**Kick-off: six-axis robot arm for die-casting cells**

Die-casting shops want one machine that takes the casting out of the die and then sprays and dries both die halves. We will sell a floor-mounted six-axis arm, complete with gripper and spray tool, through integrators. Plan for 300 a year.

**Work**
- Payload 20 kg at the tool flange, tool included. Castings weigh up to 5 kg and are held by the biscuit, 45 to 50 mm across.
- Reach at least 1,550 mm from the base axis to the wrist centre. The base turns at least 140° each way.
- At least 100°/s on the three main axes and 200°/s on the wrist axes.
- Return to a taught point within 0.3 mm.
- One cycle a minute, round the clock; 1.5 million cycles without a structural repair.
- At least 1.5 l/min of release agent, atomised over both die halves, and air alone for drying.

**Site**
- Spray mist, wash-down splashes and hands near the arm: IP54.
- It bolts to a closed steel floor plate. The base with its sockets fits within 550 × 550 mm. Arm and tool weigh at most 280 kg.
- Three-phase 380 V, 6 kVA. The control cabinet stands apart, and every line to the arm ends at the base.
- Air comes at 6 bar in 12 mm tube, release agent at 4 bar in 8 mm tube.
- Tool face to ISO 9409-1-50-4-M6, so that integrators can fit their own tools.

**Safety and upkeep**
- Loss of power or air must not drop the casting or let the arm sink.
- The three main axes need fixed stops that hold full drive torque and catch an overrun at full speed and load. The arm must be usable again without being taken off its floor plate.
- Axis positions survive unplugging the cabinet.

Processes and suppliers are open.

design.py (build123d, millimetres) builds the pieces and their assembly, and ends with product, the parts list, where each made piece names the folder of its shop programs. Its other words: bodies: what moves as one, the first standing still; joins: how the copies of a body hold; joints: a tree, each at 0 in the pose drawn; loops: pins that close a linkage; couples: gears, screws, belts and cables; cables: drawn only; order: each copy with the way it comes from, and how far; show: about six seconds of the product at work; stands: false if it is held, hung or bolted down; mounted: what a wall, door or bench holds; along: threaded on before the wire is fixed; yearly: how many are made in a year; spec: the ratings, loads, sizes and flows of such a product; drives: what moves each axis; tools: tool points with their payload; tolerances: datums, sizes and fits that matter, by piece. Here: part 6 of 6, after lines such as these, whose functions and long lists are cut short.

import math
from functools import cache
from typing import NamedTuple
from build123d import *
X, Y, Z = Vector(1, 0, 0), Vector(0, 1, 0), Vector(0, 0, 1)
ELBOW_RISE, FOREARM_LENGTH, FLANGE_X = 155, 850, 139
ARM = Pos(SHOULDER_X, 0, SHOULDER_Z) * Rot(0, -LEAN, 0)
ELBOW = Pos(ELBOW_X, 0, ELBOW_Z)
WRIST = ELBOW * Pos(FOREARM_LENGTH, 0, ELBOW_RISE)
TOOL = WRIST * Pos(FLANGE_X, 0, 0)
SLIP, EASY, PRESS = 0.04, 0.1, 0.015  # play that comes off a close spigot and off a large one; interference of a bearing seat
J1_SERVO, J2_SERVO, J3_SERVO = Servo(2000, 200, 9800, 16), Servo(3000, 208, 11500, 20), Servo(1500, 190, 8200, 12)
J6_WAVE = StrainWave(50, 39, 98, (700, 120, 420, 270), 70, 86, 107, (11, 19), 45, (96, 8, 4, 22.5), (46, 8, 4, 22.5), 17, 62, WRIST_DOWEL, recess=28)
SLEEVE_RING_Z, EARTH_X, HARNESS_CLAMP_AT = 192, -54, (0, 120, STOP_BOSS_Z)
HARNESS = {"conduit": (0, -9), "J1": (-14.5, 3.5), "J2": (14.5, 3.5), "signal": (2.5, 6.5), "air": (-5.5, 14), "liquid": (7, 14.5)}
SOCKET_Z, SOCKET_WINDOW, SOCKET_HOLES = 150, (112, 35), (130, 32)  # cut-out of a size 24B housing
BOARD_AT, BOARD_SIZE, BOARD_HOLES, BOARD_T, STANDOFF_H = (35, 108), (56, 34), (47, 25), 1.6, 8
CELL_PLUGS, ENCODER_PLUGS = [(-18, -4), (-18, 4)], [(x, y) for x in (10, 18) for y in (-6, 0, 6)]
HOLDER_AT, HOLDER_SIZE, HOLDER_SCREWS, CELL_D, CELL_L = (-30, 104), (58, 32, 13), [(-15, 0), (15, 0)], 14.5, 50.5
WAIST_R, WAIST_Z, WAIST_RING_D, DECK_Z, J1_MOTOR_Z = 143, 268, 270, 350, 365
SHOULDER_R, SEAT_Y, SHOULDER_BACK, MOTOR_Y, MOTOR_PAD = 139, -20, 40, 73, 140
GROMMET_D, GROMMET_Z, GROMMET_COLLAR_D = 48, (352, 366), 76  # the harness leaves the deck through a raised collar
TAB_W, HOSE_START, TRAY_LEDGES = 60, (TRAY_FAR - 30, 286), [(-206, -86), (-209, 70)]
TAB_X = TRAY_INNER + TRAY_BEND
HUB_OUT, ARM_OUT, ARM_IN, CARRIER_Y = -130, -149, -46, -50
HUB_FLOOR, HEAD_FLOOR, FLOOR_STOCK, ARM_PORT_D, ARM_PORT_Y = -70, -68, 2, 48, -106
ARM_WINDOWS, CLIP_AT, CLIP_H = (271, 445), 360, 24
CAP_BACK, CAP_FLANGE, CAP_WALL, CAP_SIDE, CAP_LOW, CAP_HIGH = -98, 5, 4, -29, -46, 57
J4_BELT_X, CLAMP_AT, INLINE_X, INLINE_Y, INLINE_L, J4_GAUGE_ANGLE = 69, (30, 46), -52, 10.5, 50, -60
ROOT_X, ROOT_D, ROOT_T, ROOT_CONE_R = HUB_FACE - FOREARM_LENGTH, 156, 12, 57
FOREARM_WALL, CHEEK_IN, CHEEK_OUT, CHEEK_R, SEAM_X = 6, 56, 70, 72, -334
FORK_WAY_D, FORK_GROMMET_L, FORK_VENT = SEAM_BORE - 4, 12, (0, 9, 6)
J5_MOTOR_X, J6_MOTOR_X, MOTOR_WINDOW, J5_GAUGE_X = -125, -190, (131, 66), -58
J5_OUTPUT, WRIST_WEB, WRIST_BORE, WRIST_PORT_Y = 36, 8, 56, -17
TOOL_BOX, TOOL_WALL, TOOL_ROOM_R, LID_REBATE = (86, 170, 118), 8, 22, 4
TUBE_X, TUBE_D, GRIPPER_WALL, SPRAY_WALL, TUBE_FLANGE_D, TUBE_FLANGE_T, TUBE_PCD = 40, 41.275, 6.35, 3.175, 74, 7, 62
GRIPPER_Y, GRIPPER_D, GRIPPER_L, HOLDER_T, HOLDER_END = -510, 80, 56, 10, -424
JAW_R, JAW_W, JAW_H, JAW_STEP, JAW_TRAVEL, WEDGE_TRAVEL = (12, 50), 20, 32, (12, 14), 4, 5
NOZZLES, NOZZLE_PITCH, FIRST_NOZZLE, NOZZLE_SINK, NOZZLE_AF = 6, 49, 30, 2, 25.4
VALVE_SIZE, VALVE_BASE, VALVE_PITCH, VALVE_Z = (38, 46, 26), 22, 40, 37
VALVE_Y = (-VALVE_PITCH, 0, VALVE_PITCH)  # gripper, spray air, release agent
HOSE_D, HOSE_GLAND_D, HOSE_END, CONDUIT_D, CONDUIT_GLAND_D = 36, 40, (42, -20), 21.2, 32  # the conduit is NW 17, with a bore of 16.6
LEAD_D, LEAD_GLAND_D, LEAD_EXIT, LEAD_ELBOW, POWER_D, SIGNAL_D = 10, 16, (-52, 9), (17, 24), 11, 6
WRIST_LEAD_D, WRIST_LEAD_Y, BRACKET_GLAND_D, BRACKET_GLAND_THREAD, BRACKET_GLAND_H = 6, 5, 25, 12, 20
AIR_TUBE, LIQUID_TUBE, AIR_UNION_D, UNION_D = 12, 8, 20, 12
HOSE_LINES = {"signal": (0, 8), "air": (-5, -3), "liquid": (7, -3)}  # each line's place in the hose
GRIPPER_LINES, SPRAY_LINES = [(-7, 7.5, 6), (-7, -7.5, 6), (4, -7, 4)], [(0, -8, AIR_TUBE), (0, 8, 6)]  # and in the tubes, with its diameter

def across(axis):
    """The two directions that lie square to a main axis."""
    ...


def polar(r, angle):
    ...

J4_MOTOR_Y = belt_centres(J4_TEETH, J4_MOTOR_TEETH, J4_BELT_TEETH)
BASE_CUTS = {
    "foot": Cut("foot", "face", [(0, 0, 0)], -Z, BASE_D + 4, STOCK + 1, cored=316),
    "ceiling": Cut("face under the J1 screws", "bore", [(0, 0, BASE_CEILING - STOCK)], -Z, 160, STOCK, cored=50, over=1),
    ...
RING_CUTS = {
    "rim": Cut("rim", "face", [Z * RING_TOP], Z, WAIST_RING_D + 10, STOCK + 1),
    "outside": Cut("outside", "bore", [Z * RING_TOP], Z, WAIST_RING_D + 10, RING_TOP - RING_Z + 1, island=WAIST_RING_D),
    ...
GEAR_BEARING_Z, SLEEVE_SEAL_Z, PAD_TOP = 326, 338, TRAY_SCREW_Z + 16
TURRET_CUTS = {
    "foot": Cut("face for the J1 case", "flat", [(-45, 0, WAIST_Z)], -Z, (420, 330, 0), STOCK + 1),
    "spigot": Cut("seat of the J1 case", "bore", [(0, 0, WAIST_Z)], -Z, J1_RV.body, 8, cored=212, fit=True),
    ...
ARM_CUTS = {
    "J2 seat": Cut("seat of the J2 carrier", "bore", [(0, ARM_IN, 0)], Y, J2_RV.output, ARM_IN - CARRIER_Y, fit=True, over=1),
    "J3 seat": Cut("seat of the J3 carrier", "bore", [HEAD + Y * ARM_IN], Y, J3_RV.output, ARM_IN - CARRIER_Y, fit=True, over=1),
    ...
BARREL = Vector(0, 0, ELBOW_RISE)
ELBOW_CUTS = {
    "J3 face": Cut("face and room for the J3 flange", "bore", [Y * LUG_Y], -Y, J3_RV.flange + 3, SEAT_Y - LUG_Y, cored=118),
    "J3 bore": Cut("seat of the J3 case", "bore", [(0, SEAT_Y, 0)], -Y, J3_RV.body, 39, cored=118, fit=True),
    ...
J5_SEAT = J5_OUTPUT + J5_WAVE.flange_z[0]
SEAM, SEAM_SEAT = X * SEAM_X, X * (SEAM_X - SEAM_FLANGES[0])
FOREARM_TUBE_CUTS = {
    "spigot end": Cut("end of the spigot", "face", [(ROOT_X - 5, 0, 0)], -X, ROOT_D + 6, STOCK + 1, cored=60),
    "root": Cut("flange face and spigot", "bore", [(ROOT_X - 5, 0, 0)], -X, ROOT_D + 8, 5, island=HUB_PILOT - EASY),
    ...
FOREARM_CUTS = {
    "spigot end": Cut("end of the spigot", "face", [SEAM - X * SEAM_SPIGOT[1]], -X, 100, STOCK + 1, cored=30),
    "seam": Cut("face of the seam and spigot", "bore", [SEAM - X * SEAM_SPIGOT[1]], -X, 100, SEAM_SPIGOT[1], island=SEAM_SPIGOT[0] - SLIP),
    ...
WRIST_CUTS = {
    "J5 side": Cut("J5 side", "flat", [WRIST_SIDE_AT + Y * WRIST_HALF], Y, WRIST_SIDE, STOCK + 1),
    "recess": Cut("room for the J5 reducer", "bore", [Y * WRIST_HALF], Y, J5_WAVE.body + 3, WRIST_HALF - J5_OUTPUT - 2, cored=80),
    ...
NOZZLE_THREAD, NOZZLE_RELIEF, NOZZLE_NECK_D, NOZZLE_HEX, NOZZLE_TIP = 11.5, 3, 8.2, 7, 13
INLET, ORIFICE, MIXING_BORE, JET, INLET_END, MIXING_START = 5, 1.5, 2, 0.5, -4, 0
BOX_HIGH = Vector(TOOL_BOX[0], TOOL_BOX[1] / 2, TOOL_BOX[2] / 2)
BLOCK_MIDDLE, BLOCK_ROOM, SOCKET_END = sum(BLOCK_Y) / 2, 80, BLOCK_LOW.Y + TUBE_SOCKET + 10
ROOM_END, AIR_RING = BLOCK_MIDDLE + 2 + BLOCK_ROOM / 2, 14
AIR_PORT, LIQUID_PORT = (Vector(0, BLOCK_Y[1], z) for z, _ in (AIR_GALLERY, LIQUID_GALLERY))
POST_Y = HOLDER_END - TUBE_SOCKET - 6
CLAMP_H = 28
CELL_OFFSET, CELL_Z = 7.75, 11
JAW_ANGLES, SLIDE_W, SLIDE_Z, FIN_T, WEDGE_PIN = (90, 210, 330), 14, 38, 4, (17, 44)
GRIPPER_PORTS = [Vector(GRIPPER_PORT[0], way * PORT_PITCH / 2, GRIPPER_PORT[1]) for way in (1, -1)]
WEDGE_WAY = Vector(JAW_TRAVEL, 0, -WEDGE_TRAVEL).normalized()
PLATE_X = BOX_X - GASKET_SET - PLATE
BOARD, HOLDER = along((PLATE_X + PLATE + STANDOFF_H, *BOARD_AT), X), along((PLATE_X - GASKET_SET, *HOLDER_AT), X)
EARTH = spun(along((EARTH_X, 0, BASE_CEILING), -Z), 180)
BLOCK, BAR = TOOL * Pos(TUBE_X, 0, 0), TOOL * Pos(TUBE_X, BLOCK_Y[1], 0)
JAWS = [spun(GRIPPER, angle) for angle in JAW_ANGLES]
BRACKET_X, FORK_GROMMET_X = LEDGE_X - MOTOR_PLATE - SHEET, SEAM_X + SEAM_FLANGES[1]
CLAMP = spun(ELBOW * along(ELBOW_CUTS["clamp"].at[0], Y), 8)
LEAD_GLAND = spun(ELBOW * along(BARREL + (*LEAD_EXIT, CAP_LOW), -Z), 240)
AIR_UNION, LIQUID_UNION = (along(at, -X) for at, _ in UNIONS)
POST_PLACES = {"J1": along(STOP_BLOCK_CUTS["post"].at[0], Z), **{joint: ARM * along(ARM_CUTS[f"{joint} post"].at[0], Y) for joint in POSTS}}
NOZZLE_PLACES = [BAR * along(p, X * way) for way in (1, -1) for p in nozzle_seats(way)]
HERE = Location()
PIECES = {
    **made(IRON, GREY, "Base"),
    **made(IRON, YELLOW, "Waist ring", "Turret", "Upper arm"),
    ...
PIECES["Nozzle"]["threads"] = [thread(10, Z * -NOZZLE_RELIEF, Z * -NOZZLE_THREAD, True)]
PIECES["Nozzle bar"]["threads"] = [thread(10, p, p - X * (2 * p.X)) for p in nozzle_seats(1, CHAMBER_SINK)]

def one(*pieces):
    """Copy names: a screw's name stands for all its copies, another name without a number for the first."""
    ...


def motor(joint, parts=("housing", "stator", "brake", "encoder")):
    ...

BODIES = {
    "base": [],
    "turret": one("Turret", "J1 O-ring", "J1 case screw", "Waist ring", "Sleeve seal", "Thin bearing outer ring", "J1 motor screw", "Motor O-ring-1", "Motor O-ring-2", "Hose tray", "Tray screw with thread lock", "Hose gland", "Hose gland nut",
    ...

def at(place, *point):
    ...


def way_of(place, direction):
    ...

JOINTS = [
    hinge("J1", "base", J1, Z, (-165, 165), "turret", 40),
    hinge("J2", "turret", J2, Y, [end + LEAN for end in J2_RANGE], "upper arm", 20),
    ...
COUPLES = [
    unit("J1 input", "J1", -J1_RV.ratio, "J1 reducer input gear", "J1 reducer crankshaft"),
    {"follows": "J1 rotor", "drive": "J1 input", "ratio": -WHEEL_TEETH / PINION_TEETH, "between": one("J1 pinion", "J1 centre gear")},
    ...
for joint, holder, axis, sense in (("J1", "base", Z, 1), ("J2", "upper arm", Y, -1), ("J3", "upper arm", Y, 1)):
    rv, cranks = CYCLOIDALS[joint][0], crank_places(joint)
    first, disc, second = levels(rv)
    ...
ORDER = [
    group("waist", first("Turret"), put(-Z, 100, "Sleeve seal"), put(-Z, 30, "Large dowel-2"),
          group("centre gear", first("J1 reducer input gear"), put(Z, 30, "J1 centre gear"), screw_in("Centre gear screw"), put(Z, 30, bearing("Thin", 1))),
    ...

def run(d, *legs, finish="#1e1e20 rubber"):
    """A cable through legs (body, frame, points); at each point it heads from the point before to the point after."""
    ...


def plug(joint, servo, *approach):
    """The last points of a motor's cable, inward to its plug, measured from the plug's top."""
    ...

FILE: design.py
def in_bundle(line, path):
    """The points of a line that keeps its place in the bundle along a path, which starts straight down."""
    path = [Vector(p) for p in path]
    offset, heading, points = Vector(*HARNESS[line]), -Z, []
    for before, p, after in zip(path[:1] + path, path, path[1:] + [2 * path[-1] - path[-2]]):
        ahead = ((p - before).normalized() + (after - p).normalized()).normalized() if p != before else -Z
        offset -= (heading + ahead) * (offset.dot(ahead) / (1 + heading.dot(ahead)))
        heading = ahead
        points.append(tuple(p + offset))
    return points


def through_j1(line, *start):
    """From its contact through the service loop, or from its union; then through the harness clamp, round the twist loop and up the sleeve."""
    points = in_bundle(line, TWIST_LOOP + SERVICE_LOOP)[:len(TWIST_LOOP) + 1 if start else None]
    start = start or [(INSERT_X, CONTACTS[line], SOCKET_Z)]
    return [("base", HERE, [*start, *points[::-1]]), ("turret", HERE, [(*HARNESS[line], z) for z in (GROMMET_Z[0] - 10, GROMMET_Z[1])])]


def into_hose(line, *points):
    dy, dz = HOSE_LINES[line]
    return "turret", HERE, [*points, *[(x, HOSE_START[0] + dy, HOSE_START[1] + dz) for x in (TAB_X + 22, TAB_X - 4)]]


def backup_lead(socket, mouth, rise):
    """The battery pair of an encoder, in an arch from its socket on the board to the mouth of its motor cable's jacket, where the other cores fan out to their contacts."""
    start, end = Vector(at(BOARD, *socket, PLUG_Z)), Vector(INSERT_X, *mouth)
    foot = Vector(start.X, end.Y, end.Z)
    arch = [(start + foot) / 2 + (start - foot) * u / 2 + X * (4 + rise * v) for u, v in (polar(1, a) for a in range(0, 181, 30))]
    return run(3, ("base", HERE, [tuple(p) for p in (start, *arch, end)]), finish=BACKUP)


def wrist_lead(way, *end):
    """A wrist motor's lead to its inline plug behind the J4 belt, and from there round a coil, through the bracket's gland, the J4 sleeve and the fork's grommet."""
    barrel, y = ELBOW * Pos(BARREL), way * WRIST_LEAD_Y
    return [run(WRIST_LEAD_D, ("elbow", barrel, [(CAP_BACK - 4, y, 0), (-80, y, 0), (INLINE_X - 8, way * INLINE_Y, 0), (INLINE_X, way * INLINE_Y, 0)])),
            run(WRIST_LEAD_D, ("elbow", barrel, [(INLINE_X + INLINE_L, way * INLINE_Y, 0), *[(x, way * side_y, z) for x, side_y, z in SERVICE_COIL], (BRACKET_X - BRACKET_GLAND_H, y, 0), (BRACKET_X, y, 0)]),
                ("forearm", WRIST, [(ROOT_X - 10, y, 0), (-520, y, -20), *[(x, y, 0) for x in (SEAM_SEAT.X, FORK_GROMMET_X - FORK_GROMMET_L, FORK_GROMMET_X + 4)], *end]))]


def in_tool(d, finish, *points):
    return run(d, ("tool", TOOL, points), finish=finish)


def in_tube(line, *places):
    return [(TUBE_X + line[0], y, line[1]) for y in places]


INSERT_X, PLUG_Z, CONTACTS = PLATE_X + 14, BOARD_T + 6, {"conduit": -4, "J1": 26, "J2": -38, "signal": -24, "earth": 46}
BACKUP_MOUTHS = [("J2", 5, -6, 22), ("conduit", 2, -12, 16), ("conduit", 12, 0, 34), ("conduit", -4, -12, 20), ("J1", 4, -6, 28), ("conduit", 12, 4, 26)]  # cable, place round it and rise of the arch
AIR, LIQUID, SIGNAL, BACKUP = "blue plastic", "white plastic", "grey plastic", "red plastic"
VALVE_FOOT, HOSE_X, HOSE_Y, BOX_FLOOR = VALVE_Z - VALVE_SIZE[2] / 2, *HOSE_END, -BOX_HIGH.Z
# From the grommet on the turret to its clamp in the base the harness hangs free over 0.9 m, so J1 twists it by 185 degrees a metre at most
TWIST_LOOP = [(0, 0, 260), (0, 0, 190), (0, 0, 142), (-18, -4, 99), (-51, -26, 65), (-72, -67, 41), (-65, -114, 28), (-30, -152, 26), (21, -161, 27), (68, -138, 31), (94, -93, 34), (99, -41, 37),
              (94, 11, 41), (80, 62, 45), (49, 104, 49), (*HARNESS_CLAMP_AT[:2], HARNESS_CLAMP_AT[2] - CLAMP_H)]
# From there to the connector lie 0.37 m, which let its plate be drawn out by 90 for wiring
SERVICE_LOOP = [(-42, 110, 40), (-71, 81, 28), (-87, 35, 27), (-95, -5, 47), (-106, -28, 84), (-127, -31, 120), (-161, -21, 142)]
# The leads of J4 to J6 have 120 to spare in the barrel: the rear cap comes off the J4 motor, and brings the plugs out to the hand
SERVICE_COIL = [(13, 17, 0), (25, 25, -8), (30, 30, -23), (25, 28, -39), (11, 20, -45), (0, 9, -37), (-1, 4, -21), (8, 4, -7)]

# The control cabinet is left out; all its lines end at the main connector on the base. Air and release agent couple at the two unions under
# it, cross J1 in the harness in unbroken tubes, and enter the hose under the tray.
# Supply rails, each fused in the cabinet
#   540 V link, from 3 x 380 V at 6 kVA: six servo drives; J1 to J3 take 7.5 A at most and 22 A for a second, J4 to J6 2 A and 6 A
#   24 V 10 A: six brakes (0.3 to 0.9 A each, one relay output apiece), four valve coils (0.1 A), jaw switches
#   5 V 2 A, from the drives: six absolute encoders
#   3.6 V, from two cells, each with its fuse and diode on the battery board: keeps the encoders' turn counters while the supply is off
#   earth: from the connector's earth contact to its own screw in the base, and in each motor cable to that motor's frame and link
#   air at 6 bar in tube 12 x 9 and release agent at 4 bar in tube 8 x 6, through the hose to the air valve block and the liquid valve
# Contacts of the main connector
#   9 of 9 for 40 A: phases of J1 to J3; 9 of 12 for 10 A 830 V: phases of J4 to J6; 12 of 12 for 10 A: brakes
#   38 of 50 for 4 A: 24 for the encoders, 6 for their screens, 8 for valves and jaw switches
# Each motor has one hybrid cable for phases, earth, brake and encoder, with a keyed plug at each end. An encoder has six cores: supply and
# data pair come from the connector, and the battery pair branches off behind it to one of six like sockets on the board,
# so that the counts are kept with the cabinet unplugged.
#   J1, J2: drives 1 and 2, cables of 11 with 2.5 mm2 cores, through the J1 sleeve
#   J3 to J6: drives 3 to 6, in the conduit through J1 and the upper arm to the rear cap, as bundles of single robot cores: one of 7 (J3, 1 mm2)
#   and three of 6 (0.5 mm2), which lie within 15.2 of the conduit's 16.6. In the cap J3, sleeved to 10 from there on, and J4 branch off;
#   J5 and J6 go on through the J4 sleeve, and part at their inline plugs when the J4 belt is changed; J4 twists them over the 0.48 m between
#   the bracket's gland and the fork's grommet, so that no plug takes twist or pull
#   valve coils and jaw switches: outputs 1 to 4 and inputs 1 and 2, in the signal cable, which fans out in the tool box;
#   the gripper's valve is bistable and has a check valve, so that it keeps its grip without power or air, but only until the trapped air
#   leaks away or a line between valve and gripper bursts; the gripper still needs springs that close its jaws
# Between its clamp on the upper arm and the rear cap the conduit is 800 long; the end of J3's range asks for 735.
# Cores inside the conduit and lines inside the hose aren't drawn
# The stop buttons of cabinet and pendant and the gate switch take the torque off all drives and drop the brake relays.
CABLES = [
    run(HOSE_D, ("turret", HERE, [(TAB_X - 6, *HOSE_START), (TAB_X - 34, *HOSE_START), (-306, 134, 290), (-360, 96, 304), (-383, 36, 326), (-365, -26, 347), (-315, -72, 355), (-252, -98, 353), (-186, -117, 347),
                                  (-120, -138, 345), (-48, -158, 350)]),
        ("upper arm", HERE, [(44, -170, 397), (139, -178, 476), (191, -180, 567), (201, -180, 677), (177, -180, 782), (130, -180, 884), (72, -181, 972), (8, -184, 1033), (-88, -187, 1072), (-171, -185, 1118)]),
        ("elbow", HERE, [(-253, -154, 1195), (-299, -101, 1268), (-318, -42, 1325), (-316, 22, 1365), (-284, 96, 1380), (-224, 149, 1357)]), ("elbow", CLAMP, [(-14, 0, CLAMP_H), (14, 0, CLAMP_H)]),
        ("elbow", HERE, [(-30, 184, 1320)]), ("forearm", HERE, [(230, 198, 1244), (421, 178, 1172), (548, 122, 1128)]),
        ("tool", TOOL, [(-150, 58, -177), (-69, 15, -173), (3, -10, -146), (36, -19, -100), (*HOSE_END, BOX_FLOOR - 6)])),
    run(CONDUIT_D, *through_j1("conduit"),
        ("turret", HERE, [(-2, -30, 413), (10, -78, 432), (40, -124, 405), (87, -136, 358), (134, -146, 350), (177, -150, 382), (194, -150, 440)]),
        ("upper arm", ARM, [(14, -136, 10), (0, ARM_PORT_Y - 4, 90), (0, ARM_PORT_Y, 160), (0, ARM_PORT_Y, 400), (-7, -98, 560), (-13, -97, 618), (-4, -117, 663), (17, -152, 684), (49, -189, 676), (81, -207, 640),
                            (108, -195, 592), (131, -172, 551), (143, -143, 510), (136, -111, 469), (115, -77, 435), (87, -43, 409), (48, -28, 375), (0, ARM_IN + CLIP_H, CLIP_AT),
                            (-60, -16, 364), (-126, -2, 385), (-166, 14, 435), (-182, 24, 499), (-182, 25, 565)]),
        ("elbow", ELBOW, [(-121, 20, -149), (-150, 15, -90), (-185, 10, -33), (-218, 15, 26), (-220, 12, 94), (-183, 4, 141), (CAP_BACK - 30, 0, ELBOW_RISE), (CAP_BACK - 6, 0, ELBOW_RISE)])),
    run(POWER_D, *through_j1("J1"),
        ("turret", HERE, [(-19, 14, 412), (-28, 60, 463), (-38, 119, 486), (-43, 176, 492), (-62, 211, 494)]), ("turret", *plug("J1", J1_SERVO, (24, 55, 0), (3, 30, 0), (0, 0, 0)))),
    run(POWER_D, *through_j1("J2"),
        ("turret", HERE, [(17, 18, 408), (24, 60, 438), (46, 128, 461), (76, 185, 484), (95, 228, 520), (108, 243, 562)]), ("turret", *plug("J2", J2_SERVO, (34, -36, 24), (13, -32, 9)))),
    run(7, ("elbow", ELBOW * Pos(BARREL), [(CAP_BACK - 4, 0, -5), (-78, 2, -8), (LEAD_EXIT[0] - 5, LEAD_EXIT[1], -23), (*LEAD_EXIT, CAP_LOW - 10)])),
    run(LEAD_D, ("elbow", LEAD_GLAND, [(x, 0, LEAD_ELBOW[0]) for x in (8, LEAD_ELBOW[1] + 4)]),
        ("elbow", ELBOW, [(-90, 62, 80), (-132, 112, 44), (-166, 158, 14)]), ("elbow", *plug("J3", J3_SERVO, (0, 28, -3), (0, 0, 0)))),
    run(6, ("elbow", ELBOW * Pos(BARREL), [(CAP_BACK - 4, 0, 5), (-82, 0, 6), (-61, -4, 10), (-41, -12, 18), (-20, -21, 24), (2, -25, 30), (20, -14, 39), (22, 7, 47), (6, 22, 50), (-17, 29, 49), (-37, 41, 47),
                                           (-46, J4_MOTOR_Y - 10, 46)])),
    *wrist_lead(-1, (-270, -18, 24), (-215, -30, 36), (-165, -40, 36), (J5_MOTOR_X - 4, -44, 30)),
    *wrist_lead(1, (-282, 21, 16), (-240, 38, 24), (J6_MOTOR_X - 6, 44, 26)),
    run(SIGNAL_D, *through_j1("signal"), into_hose("signal", (-5, 20, 411), (-23, 55, 434), (-44, 95, 429), (-67, 126, 405), (-95, 143, 373), (-124, 147, 338), (-158, 146, 307)), finish=SIGNAL),
    run(AIR_TUBE, *through_j1("air", at(AIR_UNION, 0, 0, -4), at(AIR_UNION, 0, 0, -24), (-163, 27, 42), (-133, 48, 30), (-106, 75, 19), (-77, 101, 18)),
        into_hose("air", (-13, 32, 405), (-30, 69, 416), (-49, 104, 403), (-70, 130, 377), (-95, 144, 345), (-124, 146, 315), (-160, 143, 292)), finish=AIR),
    run(LIQUID_TUBE, *through_j1("liquid", at(LIQUID_UNION, 0, 0, -4), at(LIQUID_UNION, 0, 0, -24), (-159, -6, 41), (-127, 21, 29), (-102, 54, 15), (-74, 87, 14)),
        into_hose("liquid", (-3, 28, 409), (-25, 62, 426), (-47, 99, 417), (-70, 128, 392), (-96, 144, 360), (-126, 151, 326), (-160, 153, 297)), finish=LIQUID),
    run(4, ("base", HERE, [(INSERT_X, CONTACTS["earth"], SOCKET_Z + 8), (-183, 49, 152), (-161, 57, 132), (-146, 64, 105), (-123, 64, 87), (-101, 45, 93), (-108, 25, 115), (-109, 8, 136), (-94, 1, 150)]),
        ("base", EARTH, [(24, 0, 3.35)]), finish="#9acd32 plastic"),
    *[run(3, ("base", HOLDER, [(27, way * CELL_OFFSET, HOLDER_SIZE[2]), (27, way * CELL_OFFSET, 34), (26, way * CELL_OFFSET, 56)]),  # long enough for the hatch to be drawn out
          ("base", BOARD, [(x - 18, y + way * 3, 55), (x - 8, y + way * 2, 59), (x + 2, y + way, 53), (x + 3, y, 32), (x, y, PLUG_Z)]), finish=BACKUP) for way, (x, y) in zip((-1, 1), CELL_PLUGS)],
    *[backup_lead(socket, (CONTACTS[line] + dy, SOCKET_Z + dz), rise) for socket, (line, dy, dz, rise) in zip(ENCODER_PLUGS, BACKUP_MOUTHS)],
    in_tool(AIR_TUBE, AIR, (HOSE_X - 7, HOSE_Y - 1, BOX_FLOOR), (HOSE_X - 7, HOSE_Y - 1, -38), (20, -13, 8), (19, -12, VALVE_FOOT)),
    in_tool(LIQUID_TUBE, LIQUID, (HOSE_X + 1, HOSE_Y + 9, BOX_FLOOR), (HOSE_X + 1, HOSE_Y + 10, -42), (47, 4, -16), (38, 22, 5), (24, VALVE_Y[2] - 13, VALVE_FOOT)),
    *[in_tool(4, SIGNAL, (HOSE_X + 8, HOSE_Y + dy, BOX_FLOOR), (HOSE_X + 10, HOSE_Y + dy, -36), (69, (HOSE_Y + 2 * y) / 3, 0), (73, y, VALVE_Z - 16), (66, y, VALVE_Z - 5), (TOOL_WALL + VALVE_SIZE[1], y, VALVE_Z))
      for y, dy in zip(VALVE_Y, (-6, 0, 6))],
    *[in_tool(6, AIR, *start, *in_tube(line, -74, -90, POST_Y - 4), (HOLDER_T + mouth.Z, GRIPPER_Y + mouth.X + 4, line[1])) for line, mouth, start in zip(
        GRIPPER_LINES, GRIPPER_PORTS, ([(24, -40, VALVE_FOOT), (27, -47, 14), (30, -54, 9), (32, -63, 7)], [(19, -31, VALVE_FOOT), (21, -37, 10), (26, -46, 0), (31, -59, -6)]))],
    in_tool(4, SIGNAL, (HOSE_X + 2, HOSE_Y - 11, BOX_FLOOR), (44, -33, -40), (44, -41, -23), (44, -56, -11), *in_tube(GRIPPER_LINES[2], -74, -90, POST_Y - 4, GRIPPER_Y + GRIPPER_D / 2 - 1)),
    in_tool(AIR_TUBE, AIR, (20, 2, VALVE_FOOT), (25, 16, 3), (29, 28, -5), (36, 51, -9), *in_tube(SPRAY_LINES[0], 74, 94), (TUBE_X, 170, -10.5), (TUBE_X, SOCKET_END, -10.5), (TUBE_X, ROOM_END - 30, AIR_PORT.Z), (TUBE_X, ROOM_END - 8, AIR_PORT.Z)),
    in_tool(6, LIQUID, (24, 38, VALVE_FOOT), (29, 45, 14), (33, 53, 9), (37, 62, 7), *in_tube(SPRAY_LINES[1], 74, 90, SOCKET_END), (TUBE_X, ROOM_END - 24, LIQUID_PORT.Z), (TUBE_X, ROOM_END - 6, LIQUID_PORT.Z)),
]


def drive(joint, rated, peak, speed, **more):
    return {"joint": joint, "by": motor(joint, ["stator", "rotor"]), "rated": rated, "peak": peak, "speed": speed, "brake": True, **more}


def seat(cut, **more):
    """A fit of a casting; beyond the boring head's 100 it is milled to size by the cutter's wear offset, and gauged in the set-up."""
    return {"at": list(Vector(cut.at[0]) - cut.out * min(cut.depth / 2, 4)), "d": cut.size, "size": "H7", **more}


def on_skin(cut):
    return list(Vector(seat(cut)["at"]) + across(cut.out)[0] * cut.size / 2)

def casting(cuts, face=None, register=None, **positions):
    """The fits of a casting. A face and a register are its datums; the seats that locate gears and bearings lie within a zone about their true places."""
    features = [seat(cut, **({"position": positions[key]} if key in positions else {})) for name, cut in cuts.items() for key in [name.replace(" ", "_")] if cut.fit]
    return {"general": "ISO 2768-mK", "features": features, **({"datums": [list(face), on_skin(cuts[register])]} if register else {})}


# J1's pilot and the centre gear's bearing keep the gears' 131 within 0.1, which leaves a backlash of 0.17 to 0.31. The pilots of J2 and J3
# are cut in one set-up with the seats of the reducers, so they stray together and are clocked within 0.03 of them; J5's seats likewise.
TOLERANCES = {
    "Base": casting(BASE_CUTS), "Waist ring": casting(RING_CUTS), "Upper arm": casting(ARM_CUTS), "Forearm tube": casting(FOREARM_TUBE_CUTS),
    "Turret": casting(TURRET_CUTS, (0, 130, WAIST_Z), "spigot", bearing=0.04, grommet=0.04, J1_pilot=0.1, J2_bore=0.06, J2_pilot=0.06),
    "Elbow housing": casting(ELBOW_CUTS, (0, SEAT_Y, 66), "J3 bore", pilot=0.05),
    "Forearm": casting(FOREARM_CUTS, (0, J5_SEAT, 50), "J5 bore", bearing=0.03),
    "Wrist body": casting(WRIST_CUTS, (0, J5_OUTPUT, 30), "J5 pilot", bore=0.03)}
TOLERANCES |= {name: {"general": "ISO 2768-mK", "features": [{"at": [0, 0, z], "d": 80 + PRESS, "size": [-0.014, 0.01]}]}  # journals of the thin bearings, always tight
               for name, z in (("J1 centre gear", GEAR_BEARING_Z + 5), ("Wrist bearing seat", CHEEK_OUT - 5))}
DOWEL_SEATS = {"Large dowel": ("Base", "Turret", "Turret", "Upper arm", "Waist ring"), "Elbow dowel": ("Upper arm", "Elbow housing", "Elbow housing", "J4 hub", "J4 hub"),
               "Wrist dowel": ("Forearm", "Wrist body", "Wrist body", "Tool flange", "Forearm")}

product = {
    "name": "Six-axis industrial robot arm for die casting, with gripper and spray bar",
    "yearly": 300,
    "pieces": PIECES,
    "bodies": BODIES,
    # The slit grommets are laid round their lines before they are pressed in, and the inline plugs hang in their leads
    "joins": [[*one(a, b), how] for a, b, how in (
        ("Sleeve seal", "Turret", "press"), ("Thin bearing inner ring-1", "J1 centre gear", "press"),
        ("Harness grommet", "Turret", "press"), ("Edge ring", "J1 cable sleeve", "press"), ("J4 cable sleeve", "J4 hub", "press"), ("Thin bearing inner ring-2", "Wrist bearing seat", "press"),
        ("Shaft bearing inner ring-1", "Cross shaft", "press"), ("Shaft bearing inner ring-2", "Cross shaft", "press"), ("Cross shaft seal", "Wrist bearing seat", "press"), ("Nose seal", "Nose cover", "press"),
        ("Tool dowel", "Tool flange", "press"), ("Centring ring", "Tool box", "press"), ("Gripper tube", "Tube flange-1", "weld"), ("Spray tube", "Tube flange-2", "weld"),
        ("Backup cell-1", "Cell holder", "snap"), ("Backup cell-2", "Cell holder", "snap"), ("Gauge plug", "Forearm", "press"), ("Cross pin-1", "Gripper holder", "press"), ("Cross pin-2", "Spray block", "press"),
        ("J1 stop post", "J1 stop block", "press"), ("Hose grommet", "Hose gland", "press"), ("Gripper grommet", "Tool box", "press"), ("Spray grommet", "Tool box", "press"), ("Holder grommet", "Gripper holder", "press"),
        ("Fork grommet", "Forearm", "press"),
        *[(f"{joint} stop buffer", f"{joint} stop post", "press") for joint in POST_PLACES],
        *[(f"{name}-{k}", seat, "press") for name, pressed_in in DOWEL_SEATS.items() for k, seat in enumerate(pressed_in, 1)])],
    "joints": JOINTS,
    "couples": COUPLES,
    "loops": [{"between": ["piston", f"jaw {k}"], "type": "slot", "at": at(jaw, WEDGE_PIN[0], 0, WEDGE_PIN[1]), "axis": way_of(jaw, Y), "along": way_of(jaw, WEDGE_WAY)} for k, jaw in enumerate(JAWS, 1)],
    # Rated and peak: the motor's torque through its gearing, or what the reducer bears if that is less
    "drives": [drive("J1", 600, 1800, 147), drive("J2", 1078, 2690, 119), drive("J3", 450, 1100, 148), drive("J4", 76, 216, 300), drive("J5", 63, 137, 225), drive("J6", J6_WAVE.rated, J6_WAVE.peak, 360, **{"with": "J5"}),
               {"joint": "grip", "by": one("Gripper body", "Gripper piston"), "rated": 1200, "peak": 1280, "speed": 50}],
    # The payload counts from the flange and includes the tool; the gripper, far off J6, takes castings to 5 kg by a biscuit of 42 to 52
    "tools": [{"on": "Tool flange-1", "at": at(TOOL), "payload_kg": 20}],
    "cables": CABLES,
    "order": ORDER,
    "show": [{"move": {"J2": 38, "J3": -22, "J5": -16, "grip": WEDGE_TRAVEL}, "seconds": 1.2}, {"move": {"grip": -WEDGE_TRAVEL}, "seconds": 0.4},
             {"move": {"J2": 5, "J3": -5, "J5": 0, "J1": -20}, "seconds": 0.9}, {"move": {"J1": -75, "J2": 45, "J3": -10, "J5": 55}, "seconds": 1.2}, {"move": {"grip": WEDGE_TRAVEL}, "seconds": 0.4},
             {"move": {"J1": 20, "J2": 20, "J3": -30, "J4": -25, "J5": 10, "J6": -65}, "seconds": 1.4}, {"move": {"J2": 35, "J3": -20, "J4": 20, "J6": -110}, "seconds": 0.9},
             {"move": {"J1": 0, "J2": 0, "J3": 0, "J4": 0, "J5": 0, "J6": 0, "grip": 0}, "seconds": 1.3}],
    "stands": False,
    "mounted": ["Base-1"],
    "tolerances": TOLERANCES,
    "spec": {"grams": 229000,  # an estimate: 220 kg for the arm and 9 for the tool
             "volts": 380, "watts": 6000, "ip": 54,  # with the foot bedded in sealant on a closed floor plate; the upper arm is open and holds only the conduit
             "loads": [{"on": "Gripper body-1", "newtons": 50, "way": list(-Z)}, {"in": "Nozzle bar-1", "bar": 6}],  # a casting of 5 kg, and the supply's pressure behind clogged nozzles
             "flows": [{"of": fluid, "bar": bar, "in": at(BLOCK, *(inlet - Y * 4)), "out": at(NOZZLE_PLACES[NOZZLES - 1], 0, 0, NOZZLE_TIP - 4), "bore": bore}
                       for fluid, bar, inlet, bore in (("air", 6, AIR_PORT, ORIFICE), ("release agent", 4, LIQUID_PORT, JET))]},
}
